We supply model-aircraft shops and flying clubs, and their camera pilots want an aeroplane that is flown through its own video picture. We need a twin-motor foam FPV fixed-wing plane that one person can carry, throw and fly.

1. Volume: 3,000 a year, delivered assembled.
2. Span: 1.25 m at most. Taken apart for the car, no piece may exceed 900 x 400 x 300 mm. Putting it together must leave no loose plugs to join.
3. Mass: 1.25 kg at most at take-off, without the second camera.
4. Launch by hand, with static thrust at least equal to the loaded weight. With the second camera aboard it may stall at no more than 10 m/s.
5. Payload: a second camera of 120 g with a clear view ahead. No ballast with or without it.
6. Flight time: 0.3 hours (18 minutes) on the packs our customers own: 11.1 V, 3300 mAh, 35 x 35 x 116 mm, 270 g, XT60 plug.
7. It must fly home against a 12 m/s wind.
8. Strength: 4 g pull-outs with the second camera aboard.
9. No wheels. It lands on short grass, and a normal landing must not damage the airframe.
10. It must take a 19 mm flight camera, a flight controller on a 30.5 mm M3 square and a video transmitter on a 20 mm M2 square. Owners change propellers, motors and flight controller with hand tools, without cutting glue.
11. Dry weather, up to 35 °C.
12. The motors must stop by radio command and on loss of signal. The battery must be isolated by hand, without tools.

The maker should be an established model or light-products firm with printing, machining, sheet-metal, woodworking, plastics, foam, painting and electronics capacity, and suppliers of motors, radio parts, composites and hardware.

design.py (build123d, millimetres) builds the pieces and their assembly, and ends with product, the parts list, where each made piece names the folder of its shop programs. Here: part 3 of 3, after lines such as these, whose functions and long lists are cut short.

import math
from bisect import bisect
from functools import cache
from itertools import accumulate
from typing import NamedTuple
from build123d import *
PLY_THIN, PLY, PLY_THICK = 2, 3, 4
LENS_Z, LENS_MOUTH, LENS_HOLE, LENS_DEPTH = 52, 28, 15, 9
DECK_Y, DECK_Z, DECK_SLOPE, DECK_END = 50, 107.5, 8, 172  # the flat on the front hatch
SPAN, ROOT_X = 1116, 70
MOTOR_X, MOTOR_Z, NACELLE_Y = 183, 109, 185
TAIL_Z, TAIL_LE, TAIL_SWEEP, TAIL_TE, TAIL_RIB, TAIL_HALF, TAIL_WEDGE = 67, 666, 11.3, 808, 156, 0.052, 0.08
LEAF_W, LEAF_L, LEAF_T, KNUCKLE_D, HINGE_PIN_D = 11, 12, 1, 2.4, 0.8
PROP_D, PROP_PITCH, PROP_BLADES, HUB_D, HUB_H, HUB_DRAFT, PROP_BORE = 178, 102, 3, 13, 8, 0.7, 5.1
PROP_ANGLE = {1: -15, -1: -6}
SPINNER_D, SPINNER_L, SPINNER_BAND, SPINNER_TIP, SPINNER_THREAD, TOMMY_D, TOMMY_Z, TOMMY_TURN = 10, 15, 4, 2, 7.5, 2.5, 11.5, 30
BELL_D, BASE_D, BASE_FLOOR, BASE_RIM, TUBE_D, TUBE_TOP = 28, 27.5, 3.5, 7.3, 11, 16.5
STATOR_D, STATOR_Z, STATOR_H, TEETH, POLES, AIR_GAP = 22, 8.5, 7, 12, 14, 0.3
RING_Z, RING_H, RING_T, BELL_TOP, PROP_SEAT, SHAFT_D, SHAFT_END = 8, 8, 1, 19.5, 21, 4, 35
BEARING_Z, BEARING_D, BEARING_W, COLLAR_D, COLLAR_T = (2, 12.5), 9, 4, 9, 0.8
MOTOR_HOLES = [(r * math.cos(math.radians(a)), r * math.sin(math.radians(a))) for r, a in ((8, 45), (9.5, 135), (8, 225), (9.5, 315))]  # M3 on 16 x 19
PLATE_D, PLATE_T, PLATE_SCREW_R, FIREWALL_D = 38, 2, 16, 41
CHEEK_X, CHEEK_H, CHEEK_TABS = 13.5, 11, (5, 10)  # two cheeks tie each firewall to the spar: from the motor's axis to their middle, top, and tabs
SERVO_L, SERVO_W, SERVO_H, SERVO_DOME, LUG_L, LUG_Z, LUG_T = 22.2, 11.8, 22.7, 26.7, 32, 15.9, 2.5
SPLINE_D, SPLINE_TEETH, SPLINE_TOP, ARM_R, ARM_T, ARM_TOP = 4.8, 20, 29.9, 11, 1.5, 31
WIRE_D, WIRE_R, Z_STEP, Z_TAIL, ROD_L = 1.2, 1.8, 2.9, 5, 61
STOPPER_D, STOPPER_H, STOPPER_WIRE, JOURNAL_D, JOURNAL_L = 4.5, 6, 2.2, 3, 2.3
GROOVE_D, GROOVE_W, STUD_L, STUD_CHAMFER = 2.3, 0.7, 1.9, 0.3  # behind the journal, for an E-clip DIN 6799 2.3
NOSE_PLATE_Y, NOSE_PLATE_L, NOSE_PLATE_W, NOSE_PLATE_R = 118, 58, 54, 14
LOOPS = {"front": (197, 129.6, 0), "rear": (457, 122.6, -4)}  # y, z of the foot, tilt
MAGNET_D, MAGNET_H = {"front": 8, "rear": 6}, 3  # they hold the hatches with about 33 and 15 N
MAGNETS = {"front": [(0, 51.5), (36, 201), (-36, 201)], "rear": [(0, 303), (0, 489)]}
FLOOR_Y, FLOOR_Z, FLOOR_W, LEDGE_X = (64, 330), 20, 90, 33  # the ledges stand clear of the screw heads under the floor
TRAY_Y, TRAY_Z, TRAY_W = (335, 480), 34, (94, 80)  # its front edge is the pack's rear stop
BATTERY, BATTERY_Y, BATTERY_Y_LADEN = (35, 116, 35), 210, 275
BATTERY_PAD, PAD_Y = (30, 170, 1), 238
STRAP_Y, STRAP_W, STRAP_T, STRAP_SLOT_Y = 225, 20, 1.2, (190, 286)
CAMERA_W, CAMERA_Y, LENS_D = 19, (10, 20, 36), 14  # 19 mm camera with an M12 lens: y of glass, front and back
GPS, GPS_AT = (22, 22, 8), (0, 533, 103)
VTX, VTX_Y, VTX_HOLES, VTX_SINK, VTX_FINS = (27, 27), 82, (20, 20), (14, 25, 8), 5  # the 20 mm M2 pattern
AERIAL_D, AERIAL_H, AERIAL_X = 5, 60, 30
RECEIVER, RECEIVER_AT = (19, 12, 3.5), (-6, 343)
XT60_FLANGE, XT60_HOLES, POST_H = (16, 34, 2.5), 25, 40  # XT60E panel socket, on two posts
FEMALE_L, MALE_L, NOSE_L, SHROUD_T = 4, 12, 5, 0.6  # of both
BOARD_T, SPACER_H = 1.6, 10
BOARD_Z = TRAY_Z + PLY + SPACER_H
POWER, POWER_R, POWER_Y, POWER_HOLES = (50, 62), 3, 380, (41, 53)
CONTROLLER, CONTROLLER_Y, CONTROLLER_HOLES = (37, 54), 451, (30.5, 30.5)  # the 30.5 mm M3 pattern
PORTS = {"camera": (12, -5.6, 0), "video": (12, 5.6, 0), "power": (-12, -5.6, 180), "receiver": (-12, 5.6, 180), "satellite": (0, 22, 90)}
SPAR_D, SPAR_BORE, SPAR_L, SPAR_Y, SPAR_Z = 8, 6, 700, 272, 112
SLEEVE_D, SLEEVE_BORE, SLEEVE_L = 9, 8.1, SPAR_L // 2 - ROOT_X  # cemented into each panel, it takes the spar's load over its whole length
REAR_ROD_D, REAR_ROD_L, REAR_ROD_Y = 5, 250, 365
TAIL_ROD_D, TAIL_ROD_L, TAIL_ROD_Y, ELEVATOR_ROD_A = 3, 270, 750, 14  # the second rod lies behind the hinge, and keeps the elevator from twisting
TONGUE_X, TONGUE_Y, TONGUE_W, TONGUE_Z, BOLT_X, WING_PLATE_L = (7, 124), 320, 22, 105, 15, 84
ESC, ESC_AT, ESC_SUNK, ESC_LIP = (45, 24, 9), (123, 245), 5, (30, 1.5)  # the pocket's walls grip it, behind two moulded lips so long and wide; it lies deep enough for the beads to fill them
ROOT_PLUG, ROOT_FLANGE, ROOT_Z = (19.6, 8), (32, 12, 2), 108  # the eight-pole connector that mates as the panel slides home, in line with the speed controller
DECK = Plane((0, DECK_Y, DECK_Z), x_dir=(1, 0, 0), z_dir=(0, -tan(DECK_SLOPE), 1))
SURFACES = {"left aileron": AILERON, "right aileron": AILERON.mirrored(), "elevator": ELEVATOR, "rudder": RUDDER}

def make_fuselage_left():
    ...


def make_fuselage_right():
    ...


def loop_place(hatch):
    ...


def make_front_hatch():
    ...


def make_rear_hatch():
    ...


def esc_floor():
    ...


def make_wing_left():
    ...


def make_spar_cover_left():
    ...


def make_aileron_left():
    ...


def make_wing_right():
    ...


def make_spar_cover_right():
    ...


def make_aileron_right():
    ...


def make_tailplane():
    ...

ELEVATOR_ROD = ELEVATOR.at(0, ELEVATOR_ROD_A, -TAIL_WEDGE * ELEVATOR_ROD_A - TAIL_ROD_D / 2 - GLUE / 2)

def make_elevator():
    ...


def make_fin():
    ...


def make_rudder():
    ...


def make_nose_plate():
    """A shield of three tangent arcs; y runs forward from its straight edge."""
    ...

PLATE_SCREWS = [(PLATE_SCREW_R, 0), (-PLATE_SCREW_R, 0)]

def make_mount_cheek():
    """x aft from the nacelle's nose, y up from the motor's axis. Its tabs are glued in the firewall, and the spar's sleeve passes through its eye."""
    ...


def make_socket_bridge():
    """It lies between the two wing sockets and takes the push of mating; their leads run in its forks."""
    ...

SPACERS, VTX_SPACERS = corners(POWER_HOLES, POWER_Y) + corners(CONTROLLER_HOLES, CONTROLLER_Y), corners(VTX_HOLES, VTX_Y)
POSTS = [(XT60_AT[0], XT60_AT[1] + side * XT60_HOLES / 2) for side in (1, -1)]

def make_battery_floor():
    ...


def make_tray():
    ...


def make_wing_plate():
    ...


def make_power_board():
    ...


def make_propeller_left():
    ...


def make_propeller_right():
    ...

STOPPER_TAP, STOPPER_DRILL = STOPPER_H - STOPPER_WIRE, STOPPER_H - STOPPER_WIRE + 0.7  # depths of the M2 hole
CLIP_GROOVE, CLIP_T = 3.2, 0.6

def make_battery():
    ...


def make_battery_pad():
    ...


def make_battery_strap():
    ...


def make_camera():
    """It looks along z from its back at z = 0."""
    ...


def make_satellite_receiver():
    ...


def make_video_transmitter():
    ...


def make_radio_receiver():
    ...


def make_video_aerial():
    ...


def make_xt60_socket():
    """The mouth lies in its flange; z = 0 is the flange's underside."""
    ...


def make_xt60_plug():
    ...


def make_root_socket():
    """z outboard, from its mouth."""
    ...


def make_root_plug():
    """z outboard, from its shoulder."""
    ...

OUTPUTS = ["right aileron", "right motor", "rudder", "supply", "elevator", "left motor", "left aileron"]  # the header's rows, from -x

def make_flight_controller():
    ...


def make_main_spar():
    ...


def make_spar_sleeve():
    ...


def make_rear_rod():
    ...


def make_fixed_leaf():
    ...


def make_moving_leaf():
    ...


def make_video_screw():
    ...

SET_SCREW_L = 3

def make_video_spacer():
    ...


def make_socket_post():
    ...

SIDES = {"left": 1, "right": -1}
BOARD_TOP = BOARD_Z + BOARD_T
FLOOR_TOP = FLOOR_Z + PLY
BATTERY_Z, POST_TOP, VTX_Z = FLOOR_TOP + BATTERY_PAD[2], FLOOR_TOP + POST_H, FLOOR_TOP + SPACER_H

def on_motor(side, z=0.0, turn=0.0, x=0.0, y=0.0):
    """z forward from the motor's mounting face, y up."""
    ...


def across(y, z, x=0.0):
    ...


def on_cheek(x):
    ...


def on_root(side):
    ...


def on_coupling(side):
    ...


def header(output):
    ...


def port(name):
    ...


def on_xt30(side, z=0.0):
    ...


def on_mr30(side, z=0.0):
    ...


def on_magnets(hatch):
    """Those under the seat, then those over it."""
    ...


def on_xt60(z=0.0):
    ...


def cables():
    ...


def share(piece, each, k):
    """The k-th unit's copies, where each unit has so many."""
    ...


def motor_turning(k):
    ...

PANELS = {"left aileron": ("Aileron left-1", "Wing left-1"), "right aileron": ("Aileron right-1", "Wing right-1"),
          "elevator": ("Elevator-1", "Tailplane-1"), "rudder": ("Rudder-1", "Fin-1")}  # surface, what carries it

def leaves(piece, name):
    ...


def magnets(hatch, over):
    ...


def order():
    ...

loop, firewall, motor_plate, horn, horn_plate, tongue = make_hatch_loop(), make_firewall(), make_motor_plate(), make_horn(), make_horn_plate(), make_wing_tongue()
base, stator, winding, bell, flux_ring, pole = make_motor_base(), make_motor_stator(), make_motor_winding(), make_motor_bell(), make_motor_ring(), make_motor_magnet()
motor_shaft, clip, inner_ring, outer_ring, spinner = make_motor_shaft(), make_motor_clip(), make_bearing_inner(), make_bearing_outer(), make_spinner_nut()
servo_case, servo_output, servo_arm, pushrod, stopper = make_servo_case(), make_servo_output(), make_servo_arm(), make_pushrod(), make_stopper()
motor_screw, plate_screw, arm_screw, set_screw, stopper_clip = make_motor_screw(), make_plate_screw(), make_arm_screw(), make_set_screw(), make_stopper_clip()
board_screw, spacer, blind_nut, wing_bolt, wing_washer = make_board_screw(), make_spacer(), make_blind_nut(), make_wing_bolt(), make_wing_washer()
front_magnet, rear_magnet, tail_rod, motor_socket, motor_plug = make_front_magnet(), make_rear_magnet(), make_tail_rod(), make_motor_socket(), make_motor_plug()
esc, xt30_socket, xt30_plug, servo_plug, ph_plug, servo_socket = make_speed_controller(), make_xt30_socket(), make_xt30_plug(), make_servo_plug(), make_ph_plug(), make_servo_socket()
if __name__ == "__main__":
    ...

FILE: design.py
    cheek, sleeve, fixed_leaf, moving_leaf, root_socket, root_plug = make_mount_cheek(), make_spar_sleeve(), make_fixed_leaf(), make_moving_leaf(), make_root_socket(), make_root_plug()
    video_spacer, video_screw, post = make_video_spacer(), make_video_screw(), make_socket_post()
    sides, surfaces = SIDES.values(), SURFACES.values()

    assembly = Compound(children=[
        Location() * make_fuselage_right(),  # Fuselage right-1
        Location() * make_fuselage_left(),  # Fuselage left-1
        Location() * make_front_hatch(),  # Front hatch-1
        Location() * make_rear_hatch(),  # Rear hatch-1
        Location() * make_wing_left(),  # Wing left-1
        Location() * make_wing_right(),  # Wing right-1
        Location() * make_spar_cover_left(),  # Spar cover left-1
        Location() * make_spar_cover_right(),  # Spar cover right-1
        Location() * make_aileron_left(),  # Aileron left-1
        Location() * make_aileron_right(),  # Aileron right-1
        Location() * make_tailplane(),  # Tailplane-1
        Location() * make_elevator(),  # Elevator-1
        Location() * make_fin(),  # Fin-1
        Location() * make_rudder(),  # Rudder-1
        DECK.location * Location((0, (NOSE_PLATE_Y - DECK_Y) / DECK.y_dir.Y, 0), 180) * make_nose_plate(),  # Nose plate-1
        *[loop_place(hatch).location * loop for hatch in LOOPS],  # Hatch loop
        *[place * front_magnet for place in on_magnets("front")],  # Front magnet
        *[place * rear_magnet for place in on_magnets("rear")],  # Rear magnet
        across(SPAR_Y, SPAR_Z) * make_main_spar(),  # Main spar-1
        *[across(SPAR_Y, SPAR_Z, side * (ROOT_X + SLEEVE_L / 2)) * sleeve for side in sides],  # Spar sleeve
        across(REAR_ROD_Y, TONGUE_Z + REAR_ROD_D / 2) * make_rear_rod(),  # Rear rod-1
        across(TAIL_ROD_Y, TAIL_Z - 2) * tail_rod,  # Tail rod-1
        across(ELEVATOR_ROD.Y, ELEVATOR_ROD.Z) * tail_rod,  # Tail rod-2
        Location((0, TONGUE_Y, TONGUE_Z - PLY)) * make_wing_plate(),  # Wing plate-1
        *[Location((0, TONGUE_Y, TONGUE_Z), 90 - 90 * side) * tongue for side in sides],  # Wing tongue
        *[Location((side * BOLT_X, TONGUE_Y, TONGUE_Z - PLY)) * blind_nut for side in sides],  # Blind nut
        *[Location((side * BOLT_X, TONGUE_Y, TONGUE_Z + PLY)) * wing_washer for side in sides],  # Wing washer
        *[Location((side * BOLT_X, TONGUE_Y, TONGUE_Z + PLY + 0.5)) * wing_bolt for side in sides],  # Wing bolt
        *[on_motor(side, -PLATE_T - PLY_THICK) * firewall for side in sides],  # Firewall
        *[on_cheek(side * (MOTOR_X + x)) * cheek for side in sides for x in (-CHEEK_X, CHEEK_X)],  # Mount cheek
        *[on_motor(side, -PLATE_T) * motor_plate for side in sides],  # Motor plate
        *[on_motor(side, 0, 0, x, y) * plate_screw for side in sides for x, y in PLATE_SCREWS],  # Plate screw
        *[on_motor(side, -PLATE_T, 0, x, y) * Rot(180, 0, 0) * motor_screw for side in sides for x, y in MOTOR_HOLES],  # Motor screw
        *[on_motor(side) * base for side in sides],  # Motor base
        *[on_motor(side) * stator for side in sides],  # Motor stator
        *[on_motor(side) * winding for side in sides],  # Motor winding
        *[on_motor(side, z) * outer_ring for side in sides for z in BEARING_Z],  # Motor bearing outer
        *[on_motor(side, z) * inner_ring for side in sides for z in BEARING_Z],  # Motor bearing inner
        on_motor(1) * motor_shaft,  # Motor shaft left-1
        on_motor(-1) * motor_shaft,  # Motor shaft right-1
        *[on_motor(side, BEARING_Z[0] - CLIP_T) * clip for side in sides],  # Motor clip
        *[on_motor(side) * bell for side in sides],  # Motor bell
        *[on_motor(side) * flux_ring for side in sides],  # Motor ring
        *[on_motor(side, 0, 360 * k / POLES) * pole for side in sides for k in range(POLES)],  # Motor magnet
        on_motor(1, PROP_SEAT, 90 - PROP_ANGLE[1]) * make_propeller_left(),  # Propeller left-1
        on_motor(-1, PROP_SEAT, 90 - PROP_ANGLE[-1]) * make_propeller_right(),  # Propeller right-1
        on_motor(1, PROP_SEAT + HUB_H, TOMMY_TURN) * spinner,  # Spinner nut left-1
        on_motor(-1, PROP_SEAT + HUB_H, TOMMY_TURN) * spinner,  # Spinner nut right-1
        *[surface.on_servo() * servo_case for surface in surfaces],  # Servo case
        *[surface.on_servo() * servo_output for surface in surfaces],  # Servo output
        *[surface.on_servo(0, surface.out) * servo_arm for surface in surfaces],  # Servo arm
        *[surface.on_servo(ARM_TOP) * arm_screw for surface in surfaces],  # Arm screw
        *[surface.on_rod() * pushrod for surface in surfaces],  # Pushrod
        *[surface.on_stopper() * stopper for surface in surfaces],  # Stopper
        *[surface.on_stopper(STOPPER_WIRE + WIRE_D / 2 + SET_SCREW_L) * set_screw for surface in surfaces],  # Set screw
        *[surface.on_stopper(-JOURNAL_L - (GROOVE_W + CLIP_T) / 2) * stopper_clip for surface in surfaces],  # Stopper clip
        *[surface.on_plate() * horn_plate for surface in surfaces],  # Horn plate
        *[surface.on_horn() * horn for surface in surfaces],  # Horn
        *[place * fixed_leaf for surface in surfaces for place in surface.on_hinges()],  # Fixed leaf
        *[place * moving_leaf for surface in surfaces for place in surface.on_hinges()],  # Moving leaf
        Location((0, 0, FLOOR_Z)) * make_battery_floor(),  # Battery floor-1
        Location((0, PAD_Y, FLOOR_TOP)) * make_battery_pad(),  # Battery pad-1
        Location((0, BATTERY_Y, BATTERY_Z)) * make_battery(),  # Battery-1
        Location((0, STRAP_Y, FLOOR_Z)) * make_battery_strap(),  # Battery strap-1
        on_xt60() * make_xt60_socket(),  # XT60 socket-1
        on_xt60(XT60_FLANGE[2]) * make_xt60_plug(),  # XT60 plug-1
        *[Location((x, y, FLOOR_TOP)) * post for x, y in POSTS],  # Socket post
        *[Pos(x, y, FLOOR_Z) * Rot(180, 0, 0) * board_screw for x, y in POSTS] + [Pos(x, y, POST_TOP + XT60_FLANGE[2]) * board_screw for x, y in POSTS],  # Post screw
        Plane((0, CAMERA_Y[2], LENS_Z), x_dir=(1, 0, 0), z_dir=(0, -1, 0)).location * make_camera(),  # Camera-1
        Location((0, VTX_Y, VTX_Z)) * make_video_transmitter(),  # Video transmitter-1
        *[Location((x, y, FLOOR_TOP)) * video_spacer for x, y in VTX_SPACERS],  # Video spacer
        *[Pos(x, y, FLOOR_Z) * Rot(180, 0, 0) * video_screw for x, y in VTX_SPACERS] + [Pos(x, y, VTX_Z + BOARD_T) * video_screw for x, y in VTX_SPACERS],  # Video screw
        Location((AERIAL_X, VTX_Y, FLOOR_Z)) * make_video_aerial(),  # Video aerial-1
        Location(GPS_AT) * make_satellite_receiver(),  # Satellite receiver-1
        Location((0, 0, TRAY_Z)) * make_tray(),  # Tray-1
        Location((*RECEIVER_AT, TRAY_Z + PLY)) * make_radio_receiver(),  # Radio receiver-1
        *[Location((x, y, TRAY_Z + PLY)) * spacer for x, y in SPACERS],  # Spacer
        *[Pos(x, y, TRAY_Z) * Rot(180, 0, 0) * board_screw for x, y in SPACERS] + [Pos(x, y, BOARD_TOP) * board_screw for x, y in SPACERS],  # Board screw
        Location((0, POWER_Y, BOARD_Z)) * make_power_board(),  # Power board-1
        *[on_xt30(side) * xt30_socket for side in sides],  # XT30 socket
        *[on_xt30(side, FEMALE_L) * xt30_plug for side in sides],  # XT30 plug
        Location((0, CONTROLLER_Y, BOARD_Z)) * make_flight_controller(),  # Flight controller-1
        *[Location(header(output)) * servo_plug for output in OUTPUTS] + [on_coupling(side) * servo_plug for side in sides],  # Servo plug
        *[on_coupling(side) * servo_socket for side in sides],  # Servo socket
        *[on_root(side) * root_socket for side in sides],  # Root socket
        *[on_root(side) * root_plug for side in sides],  # Root plug
        Location((0, ESC_AT[1], ROOT_Z)) * make_socket_bridge(),  # Socket bridge-1
        *[Location(port(name), PORTS[name][2] + 90) * ph_plug for name in PORTS],  # Signal plug
        *[Location((side * ESC_AT[0], ESC_AT[1], esc_floor() - ESC[2])) * esc for side in sides],  # Speed controller
        *[on_mr30(side) * motor_socket for side in sides],  # Motor socket
        *[on_mr30(side, FEMALE_L) * motor_plug for side in sides],  # Motor plug
    ])

    WHITE, MOTOR, SERVO = "#f1f1ee plastic", "brushless outrunner motor 2207, 1400 rpm/V, 11.1 V 20 A, of a pair with right-hand and left-hand thread", "micro servo 9 g, 5 V, 0.18 N m"
    HINGE = f"pinned nylon hinge {LEAF_W} x {2 * LEAF_L}"

    thread = lambda male, d, pitch, z0, z1, x=0, y=0: {"male": male, "d": d, "pitch": pitch, "from": [x, y, z0], "to": [x, y, z1]}
    made = lambda name, material, finish, **more: {name: {"folder": name.lower().replace(" ", "_"), "material": material, "finish": finish, **more}}
    bought = lambda name, finish, grams, **more: {"bought": name, "finish": finish, "grams": grams, **more}
    pieces = {}
    for name in ("Fuselage right", "Fuselage left", "Front hatch", "Rear hatch", "Wing left", "Wing right", "Spar cover left", "Spar cover right", "Aileron left", "Aileron right", "Tailplane", "Elevator", "Fin", "Rudder"):
        pieces |= made(name, "foam", WHITE)
    for name in ("Nose plate", "Hatch loop", "Firewall", "Mount cheek", "Horn", "Horn plate", "Battery floor", "Tray", "Wing plate", "Wing tongue", "Socket bridge"):
        pieces |= made(name, "plywood", "plywood")
    pieces |= {
        **made("Propeller left", "PA6-GF30", "#d8141a plastic"), **made("Propeller right", "PA6-GF30", "#d8141a plastic"),
        # The right propeller turns clockwise as seen from ahead, so its shaft and nut have a left-hand thread
        **made("Spinner nut left", "aluminium 6061-T6", "polished aluminium", threads=[thread(False, 5, 0.8, 0, SPINNER_THREAD)]),
        **made("Spinner nut right", "aluminium 6061-T6", "polished aluminium", threads=[thread(False, 5, 0.8, 0, SPINNER_THREAD) | {"left": True}]),
        **made("Motor plate", "aluminium 5052-H32", "#141416 paint"),
        **made("Pushrod", "stainless spring steel 301", "stainless steel"),
        **made("Stopper", "brass C360", "brass", threads=[thread(False, 2, 0.4, STOPPER_H, STOPPER_H - STOPPER_TAP)]),
        **made("Power board", "FR4", "green"),
        "Motor base": bought(MOTOR, "black paint", 4.5, material="aluminium 6061-T6", threads=[thread(False, 3, 0.5, 0, BASE_FLOOR, x, y) for x, y in MOTOR_HOLES]),
        "Motor stator": bought(MOTOR, "steel", 8), "Motor winding": bought(MOTOR, "copper", 5.5), "Motor bell": bought(MOTOR, "#9c1a6e paint", 2.7, material="aluminium 7075-T6"),
        "Motor ring": bought(MOTOR, "#d9dade paint", 5), "Motor magnet": bought(MOTOR, "nickel", 0.35), "Motor clip": bought(MOTOR, "blackened steel", 0.1),
        **{f"Motor shaft {name}": bought(MOTOR, "steel", 3, threads=[thread(True, 5, 0.8, PROP_SEAT + 4, SHAFT_END) | {"left": side < 0}]) for name, side in SIDES.items()},
        "Motor bearing inner": bought(MOTOR, "steel", 0.3), "Motor bearing outer": bought(MOTOR, "steel", 0.7),  # 684ZZ, 4 x 9 x 4
        "Servo case": bought(SERVO, "black plastic", 8.5, material="ABS"),
        "Servo output": bought(SERVO, "white plastic", 0.3, material="acetal (POM)", threads=[thread(False, 2, 0.4, SPLINE_TOP, SPLINE_TOP - 5)]),
        "Servo arm": bought("servo arm, 20-tooth spline", "white plastic", 0.2, material="PA6"),
        # A flight pack has no protection board and no main fuse, which would cut the controls in flight. Each motor branch has its own fuse,
        # and the speed controllers' cut-off guards against deep discharge in flight; on the ground the pack is taken out
        "Battery": bought("lithium polymer battery pack with leads, 11.1 V 3300 mAh 35C", "#24407a plastic", 270),
        "Battery pad": bought(f"self-adhesive non-slip silicone pad {BATTERY_PAD[0]} x {BATTERY_PAD[1]}", "black rubber", 6, material="silicone"),
        "Battery strap": bought("hook-and-loop strap 20 x 200", "black fabric", 3, material="fabric"),
        "Speed controller": bought("brushless speed controller 30 A, 7 to 17 V, with low-voltage cut-off and thermal cut-back", "black plastic", 22),
        "Flight controller": bought("flight controller F405 5 V with gyro, barometer and on-screen display", "#20242a plastic", 16),
        "Camera": bought("FPV camera 19 mm, 100 degree lens, 5 V 0.7 W", "black plastic", 8), "Video transmitter": bought("video transmitter 5.8 GHz 5 V 2.5 W with heat sink and thermal cut-back", "aluminium", 9),
        "Video aerial": bought("dipole aerial 5.8 GHz", "black plastic", 2), "Radio receiver": bought("radio receiver 2.4 GHz 5 V with chip aerial", "#1d5a36 plastic", 1.5),
        "Satellite receiver": bought("GPS receiver 22 x 22, 5 V", "#c9b08a plastic", 8),
        "XT60 socket": bought("XT60E panel connector, male", "yellow plastic", 5, material="PA6"), "XT60 plug": bought("XT60H connector with sheath, female", "yellow plastic", 4, material="PA6"),
        "Root socket": bought("MPX wing connector with flange, 8 poles, 15 A a pole, female", "#2f8f46 plastic", 3, material="PA6"),
        "Root plug": bought("MPX wing connector with flange, 8 poles, 15 A a pole, male", "#2f8f46 plastic", 3, material="PA6"),
        "Servo socket": bought("servo extension socket, 3 pins at 2.54", "black plastic", 0.7, material="PA6"),
        "XT30 socket": bought("XT30UPB board connector, female", "yellow plastic", 1, material="PA6"), "XT30 plug": bought("XT30U connector, male", "yellow plastic", 1, material="PA6"),
        "Motor socket": bought("MR30 connector, female", "yellow plastic", 1.2, material="PA6"), "Motor plug": bought("MR30 connector, male", "yellow plastic", 1.2, material="PA6"),
        "Servo plug": bought("servo plug, 3 pins at 2.54", "black plastic", 0.4, material="PA6"), "Signal plug": bought("JST PH plug, 4 pins", "white plastic", 0.3, material="PA6"),
        "Main spar": bought(f"carbon fibre tube {SPAR_D} x {SPAR_BORE} x {SPAR_L}", "black plastic", 24),
        "Spar sleeve": bought(f"carbon fibre tube {SLEEVE_D} x {SLEEVE_BORE} x {SLEEVE_L}", "black plastic", 5.3),
        "Rear rod": bought(f"carbon fibre rod {REAR_ROD_D} x {REAR_ROD_L}", "black plastic", 7.5), "Tail rod": bought(f"carbon fibre rod {TAIL_ROD_D} x {TAIL_ROD_L}", "black plastic", 3),
        "Fixed leaf": bought(HINGE, "white plastic", 0.2, material="PA6"), "Moving leaf": bought(HINGE, "white plastic", 0.15, material="PA6"),
        **{f"{hatch.capitalize()} magnet": {"bought": f"MAGNET {d}x{MAGNET_H}"} for hatch, d in MAGNET_D.items()},
        # All machine screws go in with thread locker
        "Motor screw": {"bought": "ISO7380 M3x5"}, "Plate screw": {"bought": "TAPPING 2.2x6.5"}, "Arm screw": {"bought": "ISO7045 M2x5"},
        "Set screw": {"bought": "ISO4026 M2x3"}, "Stopper clip": {"bought": "DIN6799 2.3"}, "Board screw": {"bought": "ISO7045 M3x6"}, "Wing bolt": {"bought": "ISO7045 M3x8"}, "Wing washer": {"bought": "ISO7089 M3"},
        "Post screw": {"bought": "ISO7045 M3x6"}, "Video screw": {"bought": "ISO7045 M2x6"},
        "Blind nut": bought("pronged blind nut M3", "zinc steel", 0.6, material="mild steel S235", threads=[thread(False, 3, 0.5, -1, PLY - 0.2)]),
        "Spacer": bought("aluminium hexagon spacer M3 x 10", "aluminium", 0.5, material="aluminium 6061-T6", threads=[thread(False, 3, 0.5, 0, SPACER_H)]),
        "Socket post": bought(f"aluminium hexagon spacer M3 x {POST_H}", "aluminium", 2.1, material="aluminium 6061-T6", threads=[thread(False, 3, 0.5, 0, POST_H)]),
        "Video spacer": bought("aluminium hexagon spacer M2 x 10", "aluminium", 0.3, material="aluminium 6061-T6", threads=[thread(False, 2, 0.4, 0, SPACER_H)]),
    }

    halves = ("Fuselage right-1", "Fuselage left-1")
    bodies, joints, loops, drives = {"frame": []}, [], [], []
    # All that is glued to foam takes contact cement for polypropylene, over its primer; epoxy joins only plywood to plywood or carbon.
    # The servos, keyed in their pockets, and the radio receiver sit in hot-melt; what gets hot or is pulled at is screwed, or held by its shape
    joins = [[*halves, "glue"], ["Tail rod-1", "Tailplane-1", "glue"], ["Tail rod-2", "Elevator-1", "glue"], ["Nose plate-1", "Front hatch-1", "glue"], ["Radio receiver-1", "Tray-1", "glue"],
             *([piece, half, "glue"] for half in halves for piece in ("Fin-1", "Tailplane-1", "Battery floor-1", "Tray-1", "Wing plate-1", "Socket bridge-1", "Camera-1", "Satellite receiver-1")),
             *([piece, "Battery floor-1", "glue"] for piece in ("Video aerial-1", "Battery pad-1")),
             ["Battery strap-1", "Battery-1", "tie"], ["Battery strap-1", "Battery floor-1", "tie"],  # the strap closes on its hooks, and presses the pack onto the pad, which keeps it from sliding
             ["XT60 plug-1", "XT60 socket-1", "press"],  # all plugs grip by their sprung contacts, not by their shells
             *([name, "Flight controller-1", "press"] for name in share("Servo plug", len(OUTPUTS), 0) + share("Signal plug", len(PORTS), 0))]
    for k, hatch in enumerate(("front", "rear")):
        lid = f"{hatch.capitalize()} hatch-1"
        joins.append([f"Hatch loop-{k + 1}", lid, "glue"])
        for (x, _), under, over in zip(MAGNETS[hatch], magnets(hatch, 0), magnets(hatch, 1)):
            joins += [*([under, half, "glue"] for half in ([halves[x > 0]] if x else halves)), [over, lid, "glue"], [under, over, "magnet"]]
    for k, (name, side) in enumerate(SIDES.items()):
        n, axis, wing = k + 1, f"{name} propeller", f"Wing {name}-1"
        joins += [*([piece, wing, "glue"] for piece in (f"Spar cover {name}-1", f"Spar sleeve-{n}", f"Wing tongue-{n}", f"Firewall-{n}", f"Root plug-{n}")), [f"Spar sleeve-{n}", f"Spar cover {name}-1", "glue"],
                  *([piece, other, "glue"] for piece in share("Mount cheek", 2, k) for other in (wing, f"Firewall-{n}", f"Spar sleeve-{n}")),
                  *([f"{piece}-{n}", wing, "clamp"] for piece in ("Speed controller", "Motor socket", "Servo socket")), [f"Root socket-{n}", f"Fuselage {name}-1", "glue"],
                  [f"Motor plug-{n}", f"Motor socket-{n}", "press"], [f"Root plug-{n}", f"Root socket-{n}", "press"], [f"Servo plug-{len(OUTPUTS) + n}", f"Servo socket-{n}", "press"],
                  [f"Blind nut-{n}", "Wing plate-1", "glue"], [f"XT30 socket-{n}", "Power board-1", "solder"], [f"XT30 plug-{n}", f"XT30 socket-{n}", "press"]]
        bodies[axis] = motor_turning(k) + [f"Propeller {name}-1", f"Spinner nut {name}-1"]
        joints.append({"name": axis, "type": "hinge", "on": "frame", "moves": axis, "at": list(on_motor(side, STATOR_Z).position), "axis": [0, -side, 0]})
        drives.append({"joint": axis, "by": [f"Motor base-{n}", f"Motor bell-{n}"], "rated": 0.08, "peak": 0.12, "speed": 13000 * 6})  # at 12 and at 18 A
    bodies["elevator"], ends = ["Tail rod-2"], {}
    for n, (name, surface) in enumerate(SURFACES.items(), 1):
        (panel, carrier), axis = PANELS[name], list(surface.along)
        ends[name] = [surface.servo_turn(way * surface.throw) for way in (-1, 1)]
        bodies |= {name: [panel, f"Horn plate-{n}", f"Horn-{n}", *leaves("Moving leaf", name), *bodies.get(name, [])], f"{name} arm": [f"Servo output-{n}", f"Servo arm-{n}", f"Arm screw-{n}"],
                   f"{name} rod": [f"Pushrod-{n}", f"Stopper-{n}", f"Set screw-{n}", f"Stopper clip-{n}"]}
        joins += [[f"Servo case-{n}", carrier, "glue"], [f"Horn plate-{n}", panel, "glue"], [f"Horn-{n}", f"Horn plate-{n}", "glue"], [f"Horn-{n}", panel, "glue"],
                  *([leaf, carrier, "glue"] for leaf in leaves("Fixed leaf", name)), *([leaf, panel, "glue"] for leaf in leaves("Moving leaf", name)),
                  [f"Stopper clip-{n}", f"Stopper-{n}", "snap"]]
        joints += [{"name": f"{name} servo", "type": "hinge", "on": "frame", "moves": f"{name} arm", "at": list(surface.on_servo(SERVO_DOME).position), "axis": axis, "range": ends[name]},
                   {"name": f"{name} rod", "type": "hinge", "on": f"{name} arm", "moves": f"{name} rod", "at": list(surface.arm_hole), "axis": axis},  # no range of its own: it follows the loop
                   {"name": name, "type": "hinge", "on": "frame", "moves": name, "at": list(surface.axis), "axis": axis, "range": [-surface.throw, surface.throw]}]
        loops.append({"between": [f"{name} rod", name], "at": list(surface.horn_hole), "axis": axis})
        drives.append({"joint": f"{name} servo", "by": [f"Servo case-{n}", f"Servo output-{n}"], "rated": 0.06, "peak": 0.18, "speed": 500})

    def flight(turns, roll=0, pitch=0, yaw=0, left=0):
        sticks = {"left aileron": roll, "right aileron": roll, "elevator": pitch, "rudder": yaw}
        return {"move": {"left propeller": 360 * turns, "right propeller": 360 * turns,
                         **{f"{name} servo": abs(stick) * ends[name][stick > 0] for name, stick in sticks.items()}}, "seconds": 1, "steady": True}

    product = {
        "name": "Twin-motor foam FPV aeroplane", "yearly": 3000, "pieces": pieces, "bodies": bodies, "joins": joins, "joints": joints, "loops": loops, "drives": drives, "balances": True,
        "tools": [{"on": "Nose plate-1", "at": list(DECK.from_local_coords((0, 45, PLY_THIN))), "payload_kg": 0.12}],  # a second camera, stuck on the deck
        # Rails: 11.1 V (12.6 when full), 42 A at most, from the battery by the XT60 and 14 AWG leads to the power board and its current shunt.
        #   12 A for good and up to 20 A at full throttle to each speed controller (30 A), by a 30 A fuse on the board, an XT30, two 16 AWG leads and two poles each of the root connector;
        #   each drives its motor by three phase leads and an MR30, and brakes it electrically. Both converters are fed ahead of the fuses, and limit their own current.
        #   5 V 3 A for the servos, from the power board to the middle row of the flight controller's header.
        #   5 V 1 A for logic and video, with the voltage and current signals, by a four-core lead to the flight controller.
        # Signals: the header's other six rows give the pulses for the two speed controllers and, with their supply, for the four servos; each servo reads its own potentiometer.
        #   Throttle, aileron pulse, 5 V and their common return take the root connector's other four poles. Servo leads are ordered 120 long for the ailerons and 350 for the tail.
        #   Camera, video transmitter, radio receiver and satellite receiver each have a four-core lead to a socket of the flight controller. The transmitter stays at 25 mW until armed.
        # Stop: the transmitter's arming switch or loss of signal stops the motors; pulling the XT60 cuts everything.
        "cables": cables(),
        "order": order(),
        "show": [flight(1), flight(3, roll=0.95), flight(5, roll=-0.95), flight(7, pitch=0.95, yaw=0.95), flight(9, pitch=-0.95, yaw=-0.95), flight(11)],
        "spec": {"size": [SPAN, TAIL_TE, None], "volts": 11.1, "run_hours": 0.3,
                 "grams": 950,
                 "loads": [*({"on": f"Wing {name}-1", "newtons": 21, "way": [0, 0, 1], "at": [side * 280, SPAR_Y, SPAR_Z + SPAR_D]} for name, side in SIDES.items()),  # lift at 4 g
                           *({"on": f"Propeller {name}-1", "newtons": 9, "way": [0, -1, 0], "at": list(on_motor(side, PROP_SEAT + HUB_H / 2).position)} for name, side in SIDES.items())]},  # static thrust
    }
